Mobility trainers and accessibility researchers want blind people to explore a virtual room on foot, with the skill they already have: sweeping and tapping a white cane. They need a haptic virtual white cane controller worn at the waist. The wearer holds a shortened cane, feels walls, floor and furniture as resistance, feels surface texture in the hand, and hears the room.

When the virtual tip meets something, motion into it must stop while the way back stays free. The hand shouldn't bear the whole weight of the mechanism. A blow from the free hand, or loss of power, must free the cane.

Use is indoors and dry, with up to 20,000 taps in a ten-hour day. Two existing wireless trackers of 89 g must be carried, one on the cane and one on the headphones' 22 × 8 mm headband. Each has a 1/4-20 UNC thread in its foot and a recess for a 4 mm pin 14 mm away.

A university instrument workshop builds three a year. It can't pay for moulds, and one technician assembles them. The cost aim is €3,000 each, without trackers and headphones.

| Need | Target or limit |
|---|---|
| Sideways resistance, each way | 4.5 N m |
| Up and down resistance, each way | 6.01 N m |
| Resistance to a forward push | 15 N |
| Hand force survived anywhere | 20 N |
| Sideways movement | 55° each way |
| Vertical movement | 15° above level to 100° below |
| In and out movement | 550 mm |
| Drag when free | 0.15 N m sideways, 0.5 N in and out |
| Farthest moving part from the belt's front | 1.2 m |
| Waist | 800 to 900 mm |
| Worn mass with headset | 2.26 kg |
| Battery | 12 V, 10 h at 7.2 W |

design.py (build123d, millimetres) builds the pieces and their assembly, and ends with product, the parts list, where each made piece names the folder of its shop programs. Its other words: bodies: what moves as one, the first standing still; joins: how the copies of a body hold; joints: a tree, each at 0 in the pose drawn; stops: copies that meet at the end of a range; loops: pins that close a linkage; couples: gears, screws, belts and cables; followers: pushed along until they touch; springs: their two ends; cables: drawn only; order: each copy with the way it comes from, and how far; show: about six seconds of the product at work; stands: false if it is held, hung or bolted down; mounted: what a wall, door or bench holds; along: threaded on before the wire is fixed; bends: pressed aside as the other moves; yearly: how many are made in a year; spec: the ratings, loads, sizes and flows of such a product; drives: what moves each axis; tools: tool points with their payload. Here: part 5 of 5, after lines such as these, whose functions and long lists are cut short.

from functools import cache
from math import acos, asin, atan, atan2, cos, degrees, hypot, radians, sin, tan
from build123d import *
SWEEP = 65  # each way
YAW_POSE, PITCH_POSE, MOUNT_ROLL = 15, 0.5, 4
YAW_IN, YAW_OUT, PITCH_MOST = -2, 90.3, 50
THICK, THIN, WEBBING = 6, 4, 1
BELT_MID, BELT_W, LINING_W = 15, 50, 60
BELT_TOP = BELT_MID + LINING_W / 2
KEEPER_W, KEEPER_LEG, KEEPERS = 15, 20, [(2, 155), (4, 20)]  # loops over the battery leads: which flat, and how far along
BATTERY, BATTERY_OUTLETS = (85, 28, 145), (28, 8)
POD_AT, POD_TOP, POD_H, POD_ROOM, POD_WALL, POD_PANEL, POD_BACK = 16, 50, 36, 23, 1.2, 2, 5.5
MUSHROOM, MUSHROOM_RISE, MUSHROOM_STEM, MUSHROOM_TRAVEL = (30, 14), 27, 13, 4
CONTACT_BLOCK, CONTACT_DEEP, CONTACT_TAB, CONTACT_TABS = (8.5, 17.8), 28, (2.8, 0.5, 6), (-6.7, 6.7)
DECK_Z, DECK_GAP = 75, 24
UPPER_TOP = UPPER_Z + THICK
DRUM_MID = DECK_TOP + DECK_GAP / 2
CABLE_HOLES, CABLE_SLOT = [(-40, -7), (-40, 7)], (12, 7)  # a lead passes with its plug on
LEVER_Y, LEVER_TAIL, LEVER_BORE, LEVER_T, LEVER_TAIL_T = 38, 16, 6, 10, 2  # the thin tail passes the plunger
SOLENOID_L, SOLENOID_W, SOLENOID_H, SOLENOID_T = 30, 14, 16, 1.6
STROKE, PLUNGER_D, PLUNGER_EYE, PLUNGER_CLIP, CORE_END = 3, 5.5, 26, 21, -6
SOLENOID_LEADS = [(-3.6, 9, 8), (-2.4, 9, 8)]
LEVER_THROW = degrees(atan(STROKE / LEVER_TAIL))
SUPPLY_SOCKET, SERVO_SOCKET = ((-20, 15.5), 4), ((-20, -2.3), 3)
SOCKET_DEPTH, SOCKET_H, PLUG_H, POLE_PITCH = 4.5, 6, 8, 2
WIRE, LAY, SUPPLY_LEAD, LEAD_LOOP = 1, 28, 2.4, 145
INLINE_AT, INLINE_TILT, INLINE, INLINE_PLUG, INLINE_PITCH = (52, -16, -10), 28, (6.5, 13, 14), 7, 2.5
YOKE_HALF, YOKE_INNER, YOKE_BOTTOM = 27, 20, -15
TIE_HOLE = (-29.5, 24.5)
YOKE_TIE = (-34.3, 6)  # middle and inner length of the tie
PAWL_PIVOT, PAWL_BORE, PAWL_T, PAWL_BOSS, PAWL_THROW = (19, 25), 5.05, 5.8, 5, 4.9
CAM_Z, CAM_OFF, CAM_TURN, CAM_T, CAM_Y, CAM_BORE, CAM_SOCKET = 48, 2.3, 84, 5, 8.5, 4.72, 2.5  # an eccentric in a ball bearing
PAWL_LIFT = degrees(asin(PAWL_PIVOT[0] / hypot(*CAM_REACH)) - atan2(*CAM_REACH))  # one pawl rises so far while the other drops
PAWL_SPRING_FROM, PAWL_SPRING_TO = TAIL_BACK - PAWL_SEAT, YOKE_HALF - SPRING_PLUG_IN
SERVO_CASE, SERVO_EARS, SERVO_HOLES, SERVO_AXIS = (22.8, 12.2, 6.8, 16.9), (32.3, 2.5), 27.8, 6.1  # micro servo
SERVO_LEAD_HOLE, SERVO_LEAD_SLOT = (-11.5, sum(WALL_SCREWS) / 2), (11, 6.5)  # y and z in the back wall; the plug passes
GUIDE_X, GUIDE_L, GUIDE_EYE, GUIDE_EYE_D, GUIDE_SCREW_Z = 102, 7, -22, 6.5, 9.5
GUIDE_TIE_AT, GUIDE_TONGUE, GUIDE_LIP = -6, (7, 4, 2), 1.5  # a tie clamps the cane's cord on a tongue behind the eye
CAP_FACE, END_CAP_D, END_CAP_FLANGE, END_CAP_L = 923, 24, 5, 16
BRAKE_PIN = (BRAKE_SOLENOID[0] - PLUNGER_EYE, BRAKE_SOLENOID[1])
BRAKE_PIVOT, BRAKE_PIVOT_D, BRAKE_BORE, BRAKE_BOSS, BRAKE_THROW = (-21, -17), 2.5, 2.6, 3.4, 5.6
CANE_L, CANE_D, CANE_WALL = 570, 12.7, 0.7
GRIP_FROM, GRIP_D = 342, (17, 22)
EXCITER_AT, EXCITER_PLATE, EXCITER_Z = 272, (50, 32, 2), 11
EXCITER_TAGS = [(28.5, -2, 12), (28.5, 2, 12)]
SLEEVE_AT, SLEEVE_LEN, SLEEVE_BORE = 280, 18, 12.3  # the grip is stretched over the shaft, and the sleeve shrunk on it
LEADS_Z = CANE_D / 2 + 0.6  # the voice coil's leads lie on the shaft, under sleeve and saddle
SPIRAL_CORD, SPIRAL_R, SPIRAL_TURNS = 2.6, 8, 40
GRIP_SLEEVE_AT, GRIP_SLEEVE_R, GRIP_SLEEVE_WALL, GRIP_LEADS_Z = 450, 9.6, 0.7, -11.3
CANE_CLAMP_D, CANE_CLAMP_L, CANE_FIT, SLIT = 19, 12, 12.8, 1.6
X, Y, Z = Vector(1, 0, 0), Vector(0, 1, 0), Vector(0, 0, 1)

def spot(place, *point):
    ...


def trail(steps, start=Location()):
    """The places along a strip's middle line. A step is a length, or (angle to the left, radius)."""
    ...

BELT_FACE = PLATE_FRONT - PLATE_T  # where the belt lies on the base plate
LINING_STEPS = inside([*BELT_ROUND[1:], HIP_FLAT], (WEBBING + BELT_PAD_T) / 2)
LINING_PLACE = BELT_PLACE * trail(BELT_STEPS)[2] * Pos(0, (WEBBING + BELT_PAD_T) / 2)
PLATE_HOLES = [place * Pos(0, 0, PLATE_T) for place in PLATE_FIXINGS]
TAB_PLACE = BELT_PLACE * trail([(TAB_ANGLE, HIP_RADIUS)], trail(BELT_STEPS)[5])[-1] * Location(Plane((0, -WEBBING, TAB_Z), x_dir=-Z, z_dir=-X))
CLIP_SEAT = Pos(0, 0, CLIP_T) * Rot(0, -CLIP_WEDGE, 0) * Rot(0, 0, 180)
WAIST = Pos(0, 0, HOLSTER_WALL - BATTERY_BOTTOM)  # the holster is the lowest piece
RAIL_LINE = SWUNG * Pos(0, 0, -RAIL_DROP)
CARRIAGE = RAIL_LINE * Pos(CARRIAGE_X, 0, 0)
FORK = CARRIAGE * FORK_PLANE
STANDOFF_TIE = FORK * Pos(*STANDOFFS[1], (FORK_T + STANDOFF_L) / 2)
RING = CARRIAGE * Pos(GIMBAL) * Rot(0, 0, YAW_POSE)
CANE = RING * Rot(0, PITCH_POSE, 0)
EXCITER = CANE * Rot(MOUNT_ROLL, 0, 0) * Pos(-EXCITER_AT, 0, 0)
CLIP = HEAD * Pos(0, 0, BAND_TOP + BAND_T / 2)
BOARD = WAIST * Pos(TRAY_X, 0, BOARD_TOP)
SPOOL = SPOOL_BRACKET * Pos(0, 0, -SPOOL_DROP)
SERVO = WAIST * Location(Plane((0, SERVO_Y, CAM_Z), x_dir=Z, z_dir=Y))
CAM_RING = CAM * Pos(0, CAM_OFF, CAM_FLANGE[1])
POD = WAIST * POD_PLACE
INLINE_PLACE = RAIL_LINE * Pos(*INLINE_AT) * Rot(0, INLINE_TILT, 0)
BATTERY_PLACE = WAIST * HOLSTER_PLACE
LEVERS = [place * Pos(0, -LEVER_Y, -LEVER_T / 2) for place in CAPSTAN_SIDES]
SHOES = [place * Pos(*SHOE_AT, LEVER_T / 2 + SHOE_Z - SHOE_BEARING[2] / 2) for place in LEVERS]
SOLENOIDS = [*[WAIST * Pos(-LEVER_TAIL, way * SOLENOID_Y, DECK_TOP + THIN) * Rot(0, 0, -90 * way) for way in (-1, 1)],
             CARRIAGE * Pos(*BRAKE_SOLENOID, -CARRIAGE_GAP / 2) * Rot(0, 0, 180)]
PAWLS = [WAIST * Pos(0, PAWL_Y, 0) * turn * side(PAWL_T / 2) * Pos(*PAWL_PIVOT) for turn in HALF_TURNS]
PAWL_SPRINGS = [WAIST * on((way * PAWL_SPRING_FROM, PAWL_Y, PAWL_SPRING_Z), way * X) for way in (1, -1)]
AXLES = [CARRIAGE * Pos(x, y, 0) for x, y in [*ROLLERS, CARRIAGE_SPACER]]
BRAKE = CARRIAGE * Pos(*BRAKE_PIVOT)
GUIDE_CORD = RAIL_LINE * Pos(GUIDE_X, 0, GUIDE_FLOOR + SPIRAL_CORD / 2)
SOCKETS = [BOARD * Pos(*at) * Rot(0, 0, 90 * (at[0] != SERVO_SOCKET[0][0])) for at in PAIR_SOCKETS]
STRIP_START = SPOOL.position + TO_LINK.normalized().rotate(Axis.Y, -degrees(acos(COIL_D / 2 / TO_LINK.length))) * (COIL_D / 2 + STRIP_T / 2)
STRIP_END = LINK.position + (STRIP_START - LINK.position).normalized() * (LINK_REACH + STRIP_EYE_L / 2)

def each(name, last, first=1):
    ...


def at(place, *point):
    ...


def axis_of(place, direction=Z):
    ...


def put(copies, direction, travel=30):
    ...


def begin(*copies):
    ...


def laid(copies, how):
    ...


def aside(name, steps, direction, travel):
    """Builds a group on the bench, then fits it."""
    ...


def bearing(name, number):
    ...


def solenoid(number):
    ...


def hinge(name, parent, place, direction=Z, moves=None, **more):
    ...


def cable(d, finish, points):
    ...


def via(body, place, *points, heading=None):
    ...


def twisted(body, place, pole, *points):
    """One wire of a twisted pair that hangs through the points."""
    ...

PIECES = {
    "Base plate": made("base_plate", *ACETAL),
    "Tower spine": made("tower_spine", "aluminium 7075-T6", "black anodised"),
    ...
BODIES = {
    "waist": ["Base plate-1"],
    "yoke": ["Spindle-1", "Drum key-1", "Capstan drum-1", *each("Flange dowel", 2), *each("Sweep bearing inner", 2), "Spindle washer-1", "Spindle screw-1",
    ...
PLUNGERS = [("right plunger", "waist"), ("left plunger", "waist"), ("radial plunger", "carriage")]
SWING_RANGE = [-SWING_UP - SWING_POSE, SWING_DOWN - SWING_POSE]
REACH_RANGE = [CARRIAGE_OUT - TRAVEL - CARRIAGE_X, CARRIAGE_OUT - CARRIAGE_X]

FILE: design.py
# The wearer's hand moves and holds all five axes. Let go, the rail sinks against the relief spring and the cane falls to its stop
# The carriage comes right in only with the cane swung aside, so that the grip clears the hip.
JOINTS = [
    hinge("sweep", "waist", WAIST * Pos(0, 0, DRUM_MID), moves="yoke", range=[-SWEEP, SWEEP], holds_by="hand"),
    hinge("swing", "yoke", WAIST, Y, "rail", range=SWING_RANGE, holds_by="hand"),
    {"name": "reach", "type": "slide", "on": "rail", "moves": "carriage", "at": at(CARRIAGE), "axis": axis_of(CARRIAGE, X), "range": REACH_RANGE, "holds_by": "hand", "after": {"yaw": 30}},
    hinge("yaw", "carriage", RING, moves="ring", range=[YAW_IN - YAW_POSE, YAW_OUT - YAW_POSE], holds_by="hand"),
    hinge("pitch", "ring", RING, Y, "cane", range=[-PITCH_MOST - PITCH_POSE, PITCH_MOST - PITCH_POSE], holds_by="posed"),
    *[{"name": name, "type": "slide", "on": parent, "moves": name, "at": at(place, 0, 0, SOLENOID_H / 2), "axis": axis_of(place, -X), "range": [0, STROKE]}
      for (name, parent), place in zip(PLUNGERS, SOLENOIDS)],
    *[hinge(name, "waist", place, range=[0, LEVER_THROW]) for name, place in zip(("right lever", "left lever"), LEVERS)],
    *[hinge(f"{hand} shoe", f"{hand} lever", place) for hand, place in zip(("right", "left"), SHOES)],
    hinge("brake arm", "carriage", BRAKE, range=[0, BRAKE_THROW]),
    hinge("cam", "yoke", SERVO, range=[-CAM_TURN, CAM_TURN]),
    hinge("cam ring", "cam", CAM_RING),
    *[hinge(name, "yoke", place, range=[-PAWL_LIFT, PAWL_THROW]) for name, place in zip(("front pawl", "rear pawl"), PAWLS)],
    hinge("spool", "yoke", SPOOL, Y),
    *[hinge(f"roller {n}", "carriage", AXLES[n - 1]) for n in (1, 2, 3)],
    {"name": "stop", "type": "slide", "on": "waist", "moves": "stop", "at": at(POD, 0, 0, MUSHROOM_RISE), "axis": list(-Z), "range": [0, MUSHROOM_TRAVEL], "holds_by": ["Stop button head-1", "Stop button body-1"]},
]

SWING_GROUP = [begin("Rail clamp-1"), put("Swing shaft-1", -Y, 40), put("Ratchet wheel-1", Y), put(each("Wheel screw", 3), Y)]
SERVO_GROUP = [
    begin("Servo plate-1"), put(["Servo case-1", "Servo output-1"], Y), put(each("Servo screw", 2), Y),
    *aside("cam", [begin("Cam-1"), put(bearing("Cam", 1), -Y)], Y, 30), put("Cam screw-1", Y)]
TOP_GROUP = [
    begin("Yoke top-1"), put(each("Top dowel", 2), -Y), put(each("Top dowel", 4, 3), Y), *aside("spindle", [begin("Spindle-1"), put(each("Flange dowel", 2), -Z)], Z, 30),
    put(each("Flange screw", 4), -Z), *aside("servo", SERVO_GROUP, -Z, 30), put(each("Servo plate screw", 2), Z)]
YOKE_GROUP = [
    begin("Pawl plate-1"), put(bearing("Swing", 2), -Y), put(["Swing stop-1", *each("Pawl stop", 2)], -Y), put(each("Block dowel", 4, 3), Y), put("Yoke side-2", Y), put(each("Block screw", 12, 7), Y),
    *aside("swing", SWING_GROUP, -Y, 40), put(each("Pawl", 2), -Y, 50), put(each("Pawl pivot", 2), -Y, 50),
    *aside("top", TOP_GROUP, -Y, 60), put(each("Yoke screw", 11, 9), Y), put("Back wall-1", -X), put(each("Yoke screw", 13, 12), Y),
    *aside("arm", [begin("Spring arm-1"), put("Front wall-1", Z), put(each("Arm screw", 2), -Z)], X, 40), put(each("Yoke screw", 16, 14), Y),
    *aside("block", [begin("Bearing block-1"), put(bearing("Swing", 1), Y), put(each("Block dowel", 2), -Y)], -Y, 30), put("Yoke side-1", -Y), put(each("Block screw", 6) + each("Yoke screw", 8), -Y),
    put("Pawl spring-1", X, 15), put("Spring plug-1", X, 15), put("Pawl spring-2", -X, 15), put("Spring plug-2", -X, 15)]
ANCHOR_GROUPS = [[begin(f"Anchor post-{n}"), put(f"Draw screw-{n}", -X), put(f"Draw spring-{n}", X), put(f"Cord anchor-{n}", X)] for n in (1, 2)]
LEVER_GROUPS = [[begin(f"Drag lever-{n}"), put(f"Shoe pin-{n}", way), put(bearing("Shoe", n), way)] for n, way in ((1, Z), (2, -Z))]
SPOOL_GROUP = [
    begin("Spool bracket-1"), put(each("Bracket bolt", 2), axis_of(SPOOL, -Z), 50),
    *aside("spool", [begin("Spool-1"), laid("Relief spring coil-1", "wound")], axis_of(SPOOL, -Z), 40), put("Spool axle-1", -Y), put("Spool nut-1", Y)]
ALONG, ABOVE = axis_of(CARRIAGE, X), axis_of(CARRIAGE)
BEHIND, BELOW = axis_of(CARRIAGE, -X), axis_of(CARRIAGE, -Z)
CARRIAGE_GROUP = [
    begin("Carriage plate-1"), put(each("Carriage axle", 4), ABOVE), put(each("Axle washer", 4), BELOW), put(each("Axle screw", 4), BELOW), put(each("Roller shim", 6)[::2], ABOVE),
    *[step for n in (1, 2, 3) for step in aside(f"roller {n}", [
        begin(f"Roller-{n}"), put(bearing("Roller", 2 * n - 1), BELOW), put(bearing("Roller", 2 * n), ABOVE)], ABOVE, 30)],
    put(each("Roller shim", 6)[1::2], ABOVE), put("Brake pivot-1", ABOVE), put("Brake washer-1", ABOVE),
    *aside("pad", [begin("Brake arm-1"), put("Brake pad-1", ABOVE), put(each("Pad spacer", 2), ABOVE), put("Brake arm-2", ABOVE),
                   put(each("Pad screw", 2), ABOVE), put(each("Pad nut", 2), BELOW)], ABOVE, 30), put("Brake washer-2", ABOVE),
    put(solenoid(3), ALONG, 60), put("Brake pin-1", ABOVE), put("Carriage plate-2", ABOVE), put(each("Axle washer", 8, 5), ABOVE), put(each("Axle screw", 8, 5), ABOVE),
    put(each("Solenoid washer", 2), BELOW), put(each("Solenoid screw", 2), BELOW), put("Solenoid washer-3", ABOVE), put("Solenoid screw-3", ABOVE),
    put(each("Roller setting screw", 2), Y),
    put(["Mount nut-1", "Mount nut-3"], ABOVE), put(["Mount nut-2", "Mount nut-4"], BELOW),
    *aside("mount", [begin("Gimbal mount-1"), put(each("Standoff", 3), axis_of(FORK, -Z)), put(each("Standoff screw", 3), axis_of(FORK))], axis_of(FORK, -Z), 30),
    put(each("Mount screw", 4), axis_of(FORK, -Z)), put("Gimbal fork-1", axis_of(FORK, -Z)), put(each("Fork screw", 3), axis_of(FORK, -Z))]
CANE_UP, CANE_DOWN = axis_of(EXCITER), axis_of(EXCITER, -Z)
CANE_GROUP = [
    begin("Cane shaft-1"), put("Ferrule-1", axis_of(CANE, X), 40),
    *aside("tracker clamp", [begin("Tracker clamp-1"), put("Tracker clamp insert-1", CANE_UP)], axis_of(CANE, -X), 420),
    put("Tracker clamp nut-1", axis_of(EXCITER, Y)), put("Tracker clamp screw-1", axis_of(EXCITER, -Y)),
    *aside("saddle", [begin("Exciter saddle-1"), put("Saddle insert-1", CANE_UP)], axis_of(CANE, -X), 370), put("Saddle screw-1", CANE_DOWN),
    put("Shaft sleeve-1", axis_of(CANE, -X), 330), *aside("grip", [begin("Grip-1"), put("Grip sleeve-1", axis_of(CANE, X), 140)], axis_of(CANE, -X), 250),
    put(["Voice coil foot-1", "Voice coil magnet-1"], CANE_UP),
    *aside("cane tracker", [begin("Tracker bracket-1"), put("Tracker pin-1", CANE_UP), put("Tracker-1", CANE_UP), put("Tracker screw-1", CANE_DOWN)], CANE_UP, 30),
    {"put": ["Tracker knob-1"], "path": [axis_of(EXCITER, 7 * Z), axis_of(EXCITER, -30 * Y)]}, put("Gimbal ring-1", axis_of(CANE, X)), put("Pitch pivot-1", axis_of(CANE, -Y)), put("Pitch pivot-2", axis_of(CANE, Y))]
BOARD_GROUP = [begin("Driver board-1"), put(["Controller module-1", "Supply socket-1", "Servo socket-1", *each("Pair socket", 5)], Z)]
POD_GROUP = [
    begin("Stop pod-1"), put(each("Pod insert", 2), axis_of(POD, Y)), put(["Stop button body-1", "Stop button head-1"], Z), put("Stop button nut-1", -Z, 40), put("Stop button contacts-1", -Z, 40)]
PLATE_GROUP = [
    begin("Base plate-1"), put("Tower spine-1", X), put(each("Spine screw", 4), -X), *aside("pod", POD_GROUP, axis_of(POD, -Y), 30), put(each("Pod screw", 2), axis_of(POD, Y))]
BELT_GROUP = [
    begin("Buckle socket-1", "Buckle plug-1"), laid("Belt-1", "threaded"), {"put": ["Tail keeper-1"], "along": "Belt-1"},
    *aside("tab", [begin("Belt tab-1"), {"put": ["Belt ring-1"], "along": "Belt tab-1"}], axis_of(TAB_PLACE, Y), 20), *aside("plate", PLATE_GROUP, X, 30),
    *[put(f"{part}-{n}", axis_of(place, direction)) for part, direction in (("Binding post", -Z), ("Belt screw", Z)) for n, place in enumerate(PLATE_HOLES, 1)],
    *aside("holster", [begin("Battery holster-1"), put(each("Holster insert", 4), X)], -X, 30), put(each("Holster washer", 4), X), put(each("Holster screw", 4), X),
    put("Belt lining-1", Z, 70), put(each("Lead keeper", 2), Z)]
HARNESS_GROUP = [
    begin("Harness yoke-1", "Hanger bar-1"), laid("Hanger strap-1", "threaded"), laid("Right shoulder strap-1", "threaded"), laid("Left shoulder strap-1", "threaded"),
    {"put": ["Strap adjuster-1"], "along": "Right shoulder strap-1"}, {"put": ["Strap adjuster-2"], "along": "Left shoulder strap-1"},
    put(each("Shoulder pad", 2), -Z, 200)]
HEADSET_GROUP = [
    begin("Headband-1", *each("Ear cup", 2), *each("Ear cushion", 2)),
    *aside("head tracker", [begin("Head clip-1"), put(each("Clip insert", 2) + each("Clip pad", 2), axis_of(CLIP, -Z)),
                            put("Tracker-2", axis_of(CLIP * CLIP_SEAT)), put("Tracker screw-2", axis_of(CLIP * CLIP_SEAT, -Z))], axis_of(CLIP), 30),
    put("Clip keeper-1", axis_of(CLIP, -Z)), put(each("Clip screw", 2), axis_of(CLIP, -Z))]

ORDER = [
    begin("Lower deck-1"), put(bearing("Sweep", 1), Z), *aside("yoke", YOKE_GROUP, -Z, 60),
    put("Drum key-1", Y), put("Capstan drum-1", Z), put([*each("Cord comb", 2), "Rear comb-1"], Z),
    *aside("right anchor", ANCHOR_GROUPS[0], Z, 30), *aside("left anchor", ANCHOR_GROUPS[1], Z, 30), laid("Capstan cord-1", "wound"), put(each("Anchor pin", 2), Z),
    put(each("Lever post", 2), Z), put(each("Post screw", 2), -Z), *aside("right lever", LEVER_GROUPS[0], Z, 30),
    put("Solenoid riser-1", Z), *aside("right solenoid", [begin(*solenoid(1)), put("Lever pin-1", -Z)], Z, 30), put(each("Riser washer", 2), -Z), put(each("Riser screw", 2), -Z),
    put("Solenoid riser-2", Z), *aside("left solenoid", [begin(*solenoid(2)), put("Lever pin-2", Z)], Z, 30), put(each("Riser washer", 4, 3), -Z), put(each("Riser screw", 4, 3), -Z),
    *aside("left lever", LEVER_GROUPS[1], Z, 30), put(each("Lever sleeve", 2), Z),
    *aside("upper deck", [begin("Upper deck-1"), put(bearing("Sweep", 2), -Z)], Z, 30), put(each("Post screw", 4, 3), Z),
    *[step for n in (1, 2) for step in aside(f"sweep stop {n}", [begin(f"Sweep stop-{n}"), put(f"Stop buffer-{n}", Z, 50)], -Z, 50)], put(each("Sweep stop screw", 2), Z),
    put("Spindle washer-1", Z), put("Spindle screw-1", Z), *aside("belt", BELT_GROUP, -X, 30), put(each("Deck screw", 6), -X),
    put("Electronics tray-1", Z), *aside("board", BOARD_GROUP, Z, 30), put(each("Board screw", 4), Z), put(["Supply plug-1", "Servo plug-1", *each("Pair plug", 5)], Z),
    *aside("rail", [begin("Rail-1"), put("Root plug-1", BEHIND, 70)], ALONG, 60), put("Cross screw-1", BELOW), put("Clamp cap-1", BELOW), put(each("Clamp screw", 4), -Y),
    put("Cable guide-1", ALONG, 850), put("Guide nut-1", Y), put("Guide screw-1", -Y),
    *aside("spring block", [begin("Spring block-1"), put("Block insert-1", ABOVE), put("Strip hook-1", ALONG), put("Hook pin-1", ABOVE)], ABOVE, 30), laid(each("Block tie", 2), "tied"),
    *aside("spool bracket", SPOOL_GROUP, axis_of(SPOOL, -Z), 30), put(each("Wing nut", 2), axis_of(SPOOL)),
    put("Relief spring end-1", ALONG), laid("Strip link-1", "opened"), laid("Relief spring strip-1", "wound"),
    *aside("carriage", CARRIAGE_GROUP, ALONG, 330),
    put("Rail plug-1", ALONG), put("End cap-1", ALONG), put("End cap screw-1", ALONG),
    *aside("cane", CANE_GROUP, axis_of(FORK, -Z), 30), put("Yaw pivot-1", BELOW), put("Yaw pivot-2", ABOVE),
    put("Battery-1", Z, 160), put(["Barrel plug-1", "USB plug-1"], Z), put("Lead plug-1", -Y), put("Lead socket-1", axis_of(INLINE_PLACE), 10), laid(["Yoke tie-1", "Guide tie-1", "Standoff tie-1"], "tied"),
    *aside("harness", HARNESS_GROUP, Z, 200), put(each("Hanger screw", 2), X),
    *aside("headset", HEADSET_GROUP, Z, 100),
]

JOINS = [
    ["Belt lining-1", "Belt-1", "glue"], ["Belt tab-1", "Belt-1", "sew"], *[[keeper, "Belt-1", "sew"] for keeper in each("Lead keeper", 2)],
    ["Right shoulder strap-1", "Belt-1", "sew"], ["Left shoulder strap-1", "Right shoulder strap-1", "sew"],
    ["Shoulder pad-1", "Right shoulder strap-1", "glue"], ["Shoulder pad-2", "Left shoulder strap-1", "glue"],

    # The belt weaves through the buckle's plug; each shoulder strap runs round the harness yoke and back through its slide, and holds by that alone
    ["Buckle plug-1", "Belt-1", "linked"],
    # Each of these straps is folded round a bar and sewn to itself
    ["Buckle socket-1", "Belt-1", "sew"], ["Belt ring-1", "Belt tab-1", "sew"], *[["Hanger strap-1", held, "sew"] for held in ("Harness yoke-1", "Hanger bar-1")],
    # Knurled inserts are melted in, not pressed cold
    *[[insert, held, "press"] for name, count, held in (("Holster", 4, "Battery holster-1"), ("Pod", 2, "Stop pod-1"), ("Clip", 2, "Head clip-1"), ("Block", 1, "Spring block-1"),
                                                        ("Saddle", 1, "Exciter saddle-1"), ("Tracker clamp", 1, "Tracker clamp-1")) for insert in each(f"{name} insert", count)],
    # Plugs hold by their contacts and detents, and pull out by hand
    ["Barrel plug-1", "Battery-1", "press"], ["USB plug-1", "Battery-1", "press"],
    *[[plug, plug.replace("plug", "socket"), "press"] for plug in ("Supply plug-1", "Servo plug-1", "Lead plug-1", *each("Pair plug", 5))],
    # Thread locker, which a key undoes, is on every screw that goes into metal; these are the ones that a pivot could turn
    *[[pivot, held, "glue"] for name, held in (("Yaw pivot", "Gimbal ring-1"), ("Pitch pivot", "Ferrule-1"), ("Pawl pivot", "Pawl plate-1")) for pivot in each(name, 2)],
    ["Battery-1", "Battery holster-1", "snap"],
    ["Sweep bearing outer-1", "Lower deck-1", "press"], ["Sweep bearing outer-2", "Upper deck-1", "press"],
    *[join for n in (1, 2) for join in (["Capstan cord-1", f"Anchor pin-{n}", "tie"], [f"Anchor pin-{n}", f"Cord anchor-{n}", "glue"])],  # with thread locker
    *[[f"Shoe pin-{n}", f"{held}-{n}", "press"] for n in (1, 2) for held in ("Drag lever", "Shoe bearing inner")],
    *[[pin, held, "press"] for pins, held in ((each("Flange dowel", 2), "Spindle-1"), (each("Top dowel", 4), "Yoke top-1"), (each("Block dowel", 2), "Bearing block-1"),
                                              (each("Block dowel", 4, 3) + each("Pawl stop", 2), "Pawl plate-1")) for pin in pins],
    *[[pin, f"Solenoid plunger-{n}", "press"] for n, pin in enumerate(("Lever pin-1", "Lever pin-2", "Brake pin-1"), 1)],
    *[[part, "Driver board-1", "solder"] for part in ("Controller module-1", "Supply socket-1", "Servo socket-1", *each("Pair socket", 5))],
    ["Swing bearing outer-1", "Bearing block-1", "press"], ["Swing bearing outer-2", "Pawl plate-1", "press"], ["Swing stop-1", "Pawl plate-1", "press"],
    ["Swing shaft-1", "Rail clamp-1", "press"], ["Cam-1", "Servo output-1", "press"], ["Cam bearing inner-1", "Cam-1", "press"], ["Root plug-1", "Rail-1", "glue"],
    ["Relief spring coil-1", "Spool-1", "linked"], ["Strip link-1", "Strip hook-1", "linked"], ["Relief spring end-1", "Strip link-1", "linked"],
    ["Rail clamp-1", "Rail-1", "clamp"], ["Cable guide-1", "Rail-1", "clamp"], *[[tie, held, "tie"] for tie in each("Block tie", 2) for held in ("Rail-1", "Spring block-1")],
    ["Yoke tie-1", "Yoke side-1", "tie"], ["Guide tie-1", "Cable guide-1", "tie"], ["Standoff tie-1", "Standoff-2", "tie"],
    ["Spring block-1", "Rail-1", "glue"], ["Rail plug-1", "Rail-1", "glue"],  # these two take the knock at the ends of the carriage's travel
    *[[f"Roller bearing outer-{n}", f"Roller-{(n + 1) // 2}", "press"] for n in range(1, 7)], *[["Brake pivot-1", plate, "press"] for plate in each("Carriage plate", 2)],
    ["Ferrule-1", "Cane shaft-1", "glue"], ["Grip-1", "Cane shaft-1", "press"],
    ["Shaft sleeve-1", "Cane shaft-1", "press"], ["Grip sleeve-1", "Grip-1", "press"],  # shrunk on with heat
    ["Exciter saddle-1", "Cane shaft-1", "clamp"], ["Voice coil foot-1", "Exciter saddle-1", "glue"],
    ["Tracker clamp-1", "Cane shaft-1", "clamp"], ["Tracker pin-1", "Tracker bracket-1", "press"],
    *[[pad, "Head clip-1", "glue"] for pad in each("Clip pad", 2)],
]


def from_plug(place, pole=0):
    return via("waist", place, (0, pole * POLE_PITCH / 2, PLUG_H), heading=Z)


def down_the_decks(socket, pole, y, beside=0):
    """From a plug on the board, over the tray's wall and down through both decks, at the back of their slots."""
    x, over = CABLE_HOLES[0][0] - CABLE_SLOT[0] / 2 + CABLE_SLOT[1] / 3 + beside, (socket.position.Y + y) / 2
    return [*from_plug(socket, pole), *via("waist", WAIST, (socket.position.X + 2.5 + beside, socket.position.Y + pole, LEAD_LOOP - 9), (x + 5, over + pole / 2, LEAD_LOOP), (x - 2.5, y, LEAD_LOOP - 9)),
            *via("waist", WAIST, (x, y, UPPER_TOP + 4), (x, y, DECK_Z - 3), heading=-Z)]


def inline_pole(pole, pair, z):
    return via("rail", INLINE_PLACE, (0, (pair + pole / 2) * INLINE_PITCH, z), heading=Z)


def to_the_rail(socket, pole, y, pair):
    """On from the decks: a bight for the sweep, the yoke's tie, and a loop for the swing, to the in-line plug."""
    wire, apart = pole * WIRE / 2, -1.5 * pair
    tied = (YOKE_TIE[0] - 1.85 + apart / 3, -YOKE_INNER - THIN / 2 + wire)
    return [*down_the_decks(socket, pole, y + wire), *via("waist", WAIST, (-45 + apart, 7 + wire, 44), (-45 + apart, 2 + wire, 18), (-44 + apart, -10 + wire, 22)),
            *via("yoke", WAIST, (-41 + apart, -17 + wire, 38)), *via("yoke", WAIST, *[(*tied, TIE_HOLE[1] + z) for z in (5, -3)], heading=-Z),
            *via("yoke", WAIST * Pos(apart, wire - 18, apart), (-30, 0, 0), (-19, 0, -20), (6, 0, -34), (26, 0, -27)),
            *via("rail", RAIL_LINE, (41, INLINE_AT[1] + 2 * pair + wire, -22)), *inline_pole(pole, pair, -INLINE_PLUG)]


def to_the_grip():
    """The retractile cord: from the in-line socket under the guide's tie and through its eye, then coiled to the sleeve on the grip."""
    ends = spot(GUIDE_CORD, 17, -13, -9), spot(CANE, -GRIP_SLEEVE_AT - SLEEVE_LEN - 20, 16, -19)
    line, count = Spline(ends[0], (ends[0] + ends[1]) / 2 - 28 * Z, ends[1]), 6 * SPIRAL_TURNS
    turns = [line @ (k / count) + Z.cross(line % (k / count)).normalized().rotate(Axis((0, 0, 0), line % (k / count)), 60 * k) * SPIRAL_R for k in range(count + 1)]
    return [*inline_pole(0, 0, INLINE[2]), *via("rail", RAIL_LINE, (68, -15, 7), (76, -13, -1), (80, -8, -15)),
            *via("rail", GUIDE_CORD, (-GUIDE_L / 2 - GUIDE_TONGUE[0], 0, 0), (GUIDE_L / 2 + 2, 0, 0), heading=X),
            *via("rail", Pos(), *turns[:count // 2]), *via("cane", Pos(), *turns[count // 2:]),
            *via("cane", CANE, *[(-GRIP_SLEEVE_AT - x, 0, GRIP_LEADS_Z) for x in (SLEEVE_LEN + 2, SLEEVE_LEN / 2)], heading=X)]


def from_the_grip(pole, pair):
    """A wire that is soldered to a core of the cord, under the sleeve on the grip."""
    return via("cane", CANE, *[(-GRIP_SLEEVE_AT - x, pole * WIRE / 2, GRIP_LEADS_Z - pair * WIRE / 2) for x in (SLEEVE_LEN / 2, -1)], heading=X)


def from_battery(x, pole):
    """Round the straps to the belt, along the top of its lining under the keepers, and up behind the base plate."""
    ends = trail(LINING_STEPS)
    halfway = {k: trail([(LINING_STEPS[k][0] / 2, LINING_STEPS[k][1])], ends[k])[-1] for k in (1, 3)}
    lining = [ends[0] * Pos(KEEPERS[0][1] - KEEPER_W / 2, 0), ends[1], halfway[1], ends[2], ends[3], halfway[3], ends[4], ends[5]]
    y, top = SUPPLY_SOCKET[0][1] + pole, BATTERY[2]
    return [*via("waist", BATTERY_PLACE, (x, 0, top + 18), heading=Z), *via("waist", BATTERY_PLACE, (x + 12, 1 + pole, top + 31), (60, 8 + pole, top + 27), (73, 23 + pole, top + 17)),
            *[point for place in lining for point in via("waist", WAIST * LINING_PLACE * place, (0, pole * 0.7, LINING_W / 2 + 1.5))],
            *via("waist", WAIST, (BELT_FACE - 6, -10 + pole, BELT_TOP + 4 - pole), (BELT_FACE - 2.5, y - 3, BELT_TOP + 30), (BELT_FACE - 2.5, y, UPPER_TOP + 8), (-48, y, LEAD_LOOP - 8)),
            *via("waist", BOARD, (SUPPLY_SOCKET[0][0], y, PLUG_H), heading=-Z)]


# Supply, from the battery pack, whose own switch is the main one:
#   12 V, 3 A: barrel plug, supply plug, 2 A fuse, stop MOSFET; feeds the solenoids (0.28 A each) and the voice coil's bridge (0.9 A at its limit),
#     and ahead of that MOSFET, through a regulator, the controller module (45 mA).
#    5 V, 2 A: USB plug, supply plug, 1.5 A fuse, a 0.47 F capacitor and a second MOSFET; feeds the servo (1.2 A stalled).
# Right and left solenoid, which block the sweep to the right and to the left: a PWM MOSFET and a flyback diode each, a pair of leads over the deck.
# Radial solenoid: the third MOSFET and diode, a pair of leads by the yoke's tie, the in-line plug, the retractile cord and a tie at the gimbal.
# Servo: a pulse pin of the controller through a selector gate, three leads through both decks and the back wall.
# Voice coil: two PWM pins of the controller and the bridge, a pair of leads by the yoke's tie, the in-line plug, the retractile cord and the sleeve on the shaft.
# Stop button: its contact feeds the gate of the stop MOSFET, by a pair of leads through both decks. Struck, it cuts solenoids and voice coil at once;
#   the gate hands the servo to a timer's 1.5 ms pulses, which centre the cam and lift both pawls without the controller, and the servo keeps at it for 8 s before it is cut too.
#   A flat or switched-off pack, or either plug out, does the same on the capacitor's charge.
# Trackers and headphones have their own cells and radios. The host plugs into the module's USB socket, whose power link is cut.
POLES = [(-1, "black plastic"), (1, "#d9d2a0 plastic")]
CABLES = [
    cable(SUPPLY_LEAD, "black rubber", from_battery(BATTERY_OUTLETS[0], -POLE_PITCH)),
    cable(SUPPLY_LEAD, "black rubber", from_battery(BATTERY_OUTLETS[1], POLE_PITCH)),
    *[cable(WIRE, finish, [*from_plug(SOCKETS[0], pole), *via("waist", WAIST, (-35, -26 + pole, 137 - pole), (-36, -42 + pole, 124 - pole), (-37 + pole, -62, 100)),
                           *via("waist", SOLENOIDS[0], lead, heading=-Y)]) for (pole, finish), lead in zip(((-1, "black plastic"), (1, "#8a1c1c plastic")), SOLENOID_LEADS)],
    *[cable(WIRE, "white plastic", [*from_plug(SOCKETS[3], pole), *via("waist", WAIST, (-2 - pole, -31, 134), (14, -37, 122 + pole), (36, -33, 110 + pole), (44 + pole, -12, 88), (38 + pole, 30, 86), (14, 62 - pole, 92)),
                                    *via("waist", SOLENOIDS[1], lead, heading=-Y)]) for pole, lead in zip((-1, 1), SOLENOID_LEADS)],
    *[cable(WIRE, finish, [*down_the_decks(BOARD * Pos(*SERVO_SOCKET[0]), 2 * pole, CABLE_HOLES[0][1] + 1.3, pole * WIRE),
                           *via("waist", WAIST * Pos(pole * WIRE, 0), (-45, -14, 42), (-44, -28, 36), (-40, -27, 50)),
                           *via("yoke", WAIST * Pos(0, pole * WIRE), (-YOKE_HALF - 2, *SERVO_LEAD_HOLE), (-SERVO_CASE[1] / 2, *SERVO_LEAD_HOLE), heading=X)])
      for pole, finish in ((-1, "#5a3418 plastic"), (0, "#b02020 plastic"), (1, "#d07818 plastic"))],
    *[cable(WIRE, "black plastic", [*down_the_decks(SOCKETS[4], pole, CABLE_HOLES[1][1] + 1.3 + pole * WIRE / 2),
                                    *via("waist", WAIST * Pos(0, 0, pole * WIRE / 2), (-46, 17, 58), (-47, 36, 40), (-51, 56, 14)),
                                    *via("waist", POD, (-9, y, -POD_H - 12)), *via("waist", POD, (0, y, -CONTACT_DEEP - CONTACT_TAB[2]), heading=Z)]) for pole, y in zip((-1, 1), CONTACT_TABS)],
    *[cable(WIRE, finish, to_the_rail(socket, pole, hole[1] - 1, pair)) for socket, hole, pair in zip(SOCKETS[1:], CABLE_HOLES, (-1, 1)) for pole, finish in POLES],
    cable(SPIRAL_CORD, "black rubber", to_the_grip()),
    *[cable(WIRE, finish, [*from_the_grip(pole, -1),
                           *twisted("cane", CANE, pole, (-441, 0, -14), (-426, 0, -24), (-384, 0, -37), (-349, 2, -25), (-330, 7, -9), (-316, 8, 3)),
                           *via("cane", EXCITER, *[(x, pole * WIRE / 2, LEADS_Z) for x in (EXCITER_AT - SLEEVE_AT - SLEEVE_LEN - 2, CANE_CLAMP_L / 2 + 2)], heading=X),
                           *via("cane", EXCITER, (15, pole / 2 - 3, 7.5), (21 + pole, -9, 5), (30 + pole, -13, 4), (39 + pole, -8, 14)),
                           *via("cane", EXCITER, Vector(tag) + Z * EXCITER_Z, heading=-X)]) for (pole, finish), tag in zip(POLES, EXCITER_TAGS)],
    *[cable(WIRE, finish, [*from_the_grip(pole, 1),
                           *twisted("cane", CANE, pole, (-442, 0, -17), (-426, 0, -28), (-355, 0, -55), (-315, 0, -63), (-269, 0, -52), (-228, 0, -49), (-182, 0, -57), (-119, 0, -35), (-55, 0, -30), (-20, 0, -27)),
                           *via("carriage", STANDOFF_TIE, (pole / 2, 8.5, -11)), *via("carriage", STANDOFF_TIE, *[(pole / 2, 3.35, z) for z in (-1.5, 1.5)], heading=Z),
                           *via("carriage", STANDOFF_TIE, (2 + pole / 2, 8.5, 11)), *via("carriage", CARRIAGE, (-14, -52, -24 + pole / 2), (-3, -63, -10 + pole / 2), (12, -65 + pole / 2, -2)),
                           *via("carriage", SOLENOIDS[2], lead, heading=-Y)]) for (pole, finish), lead in zip(POLES, SOLENOID_LEADS)],
]

product = {
    "name": "Haptic virtual white cane controller",
    "yearly": 3,
    "pieces": PIECES,
    "bodies": BODIES,
    "joins": JOINS,
    "joints": JOINTS,
    "stops": [
        *[{"joint": "sweep", "at": end, "between": ["Yoke top-1", buffer]} for end, buffer in zip((-SWEEP, SWEEP), each("Stop buffer", 2))],
        *[{"joint": "swing", "at": end, "between": ["Ratchet wheel-1", "Swing stop-1"]} for end in SWING_RANGE],
        *[{"joint": "reach", "at": end, "between": ["Carriage plate-2", stop]} for end, stop in zip(REACH_RANGE, ("Strip hook-1", "End cap-1"))],
        {"joint": "yaw", "at": YAW_IN - YAW_POSE, "between": ["Grip-1", "Cable guide-1"]},
        {"joint": "yaw", "at": YAW_OUT - YAW_POSE, "between": ["Cane shaft-1", "Gimbal fork-1"]},
        *[{"joint": "pitch", "at": end - PITCH_POSE, "between": ["Ferrule-1", "Gimbal ring-1"]} for end in (-PITCH_MOST, PITCH_MOST)],
        *[{"joint": name, "at": PAWL_THROW, "between": [f"Pawl-{n}", f"Pawl stop-{n}"]} for n, name in enumerate(("front pawl", "rear pawl"), 1)],
        *[{"joint": name, "at": end, "between": [f"Solenoid plunger-{n}", f"Solenoid frame-{n}"]} for n, (name, _) in enumerate(PLUNGERS, 1) for end in (0, STROKE)],
    ],
    "loops": [
        *[{"type": "slot", "between": [f"{hand} lever", f"{hand} plunger"], "at": at(place, -LEVER_TAIL, 0, LEVER_TAIL_T / 2), "axis": axis_of(place), "along": axis_of(place, X)}
          for hand, place in zip(("right", "left"), LEVERS)],
        {"type": "slot", "between": ["brake arm", "radial plunger"], "at": at(CARRIAGE, *BRAKE_PIN), "axis": ABOVE, "along": axis_of(CARRIAGE, Y)},
    ],
    "couples": [{"follows": f"roller {n}", "drive": "reach", "between": [f"Roller-{n}", "Rail-1"], "friction": True} for n in (1, 2, 3)],
    "followers": [{"joint": name, "between": [f"Pawl-{n}", "Cam bearing outer-1"], "toward": 1} for n, name in enumerate(("front pawl", "rear pawl"), 1)],
    "bends": [["Capstan cord-1", shoe] for shoe in each("Shoe bearing outer", 2)],
    "springs": [
        *[{"copy": f"Solenoid spring-{n}", "from": [parent, at(place, SOLENOID_L / 2, 0, SOLENOID_H / 2)], "to": [name, at(place, PLUNGER_CLIP, 0, SOLENOID_H / 2)]}
          for n, ((name, parent), place) in enumerate(zip(PLUNGERS, SOLENOIDS), 1)],
        *[{"copy": f"Pawl spring-{n}", "from": [name, at(place)], "to": ["yoke", at(place, 0, 0, PAWL_SPRING_TO - PAWL_SPRING_FROM)]}
          for n, (name, place) in enumerate(zip(("front pawl", "rear pawl"), PAWL_SPRINGS), 1)],
        {"copy": "Relief spring strip-1", "from": ["spool", list(STRIP_START)], "to": ["rail", list(STRIP_END)]},
    ],
    # Only the brakes are driven. A solenoid is rated at the start of its stroke, and peaks with its plunger home.
    "drives": [
        *[{"joint": name, "by": [f"Solenoid frame-{n}", f"Solenoid plunger-{n}"], "rated": 1.9, "peak": 5.5, "speed": 150} for n, (name, _) in enumerate(PLUNGERS, 1)],
        {"joint": "cam", "by": ["Servo case-1", "Servo output-1"], "rated": 0.09, "peak": 0.27, "speed": 420},
    ],
    # There is no tool and no payload: the points are the tip of the rail and the place of the hand
    "tools": [{"on": "End cap-1", "at": at(RAIL_LINE, CAP_FACE + END_CAP_L, 0, 0), "payload_kg": 0},
              {"on": "Grip-1", "at": at(CANE, -(GRIP_FROM + CANE_L) / 2, 0, 0), "payload_kg": 0}],
    "cables": CABLES,
    "order": ORDER,
    "show": [
        {"move": {"swing": 22, "yaw": 5, "pitch": -12}, "seconds": 0.8},
        {"move": {"sweep": 35}, "seconds": 0.8},
        {"move": {"left plunger": STROKE}, "seconds": 0.2},
        {"move": {"sweep": -35}, "seconds": 1.2},
        {"move": {"left plunger": 0, "right plunger": STROKE}, "seconds": 0.2},
        {"move": {"sweep": 0, "reach": 160}, "seconds": 0.8},
        {"move": {"right plunger": 0, "radial plunger": STROKE}, "seconds": 0.2},
        {"move": {"reach": -220, "swing": 45, "yaw": 15, "pitch": 35}, "seconds": 1.2},
        {"move": {"radial plunger": 0, "cam": -CAM_TURN}, "seconds": 0.3},
        {"move": {"cam": 0}, "seconds": 0.3},
        {"move": {"reach": 0, "swing": 0, "yaw": 0, "pitch": 0}, "seconds": 1},
    ],
    "stands": False,
    "mounted": ["Base plate-1", "Headband-1"],  # worn on the waist and on the head, not bolted down
    "spec": {"grams": 1870 + 390, "volts": 12, "watts": 7.2, "run_hours": 10,
             "loads": [{"joint": "sweep", "newton_metres": 4.5}, {"joint": "swing", "newton_metres": 6.01}, {"joint": "reach", "newtons": 15}, {"joint": "yaw", "newtons": 20}, {"joint": "pitch", "newtons": 20}]},
}
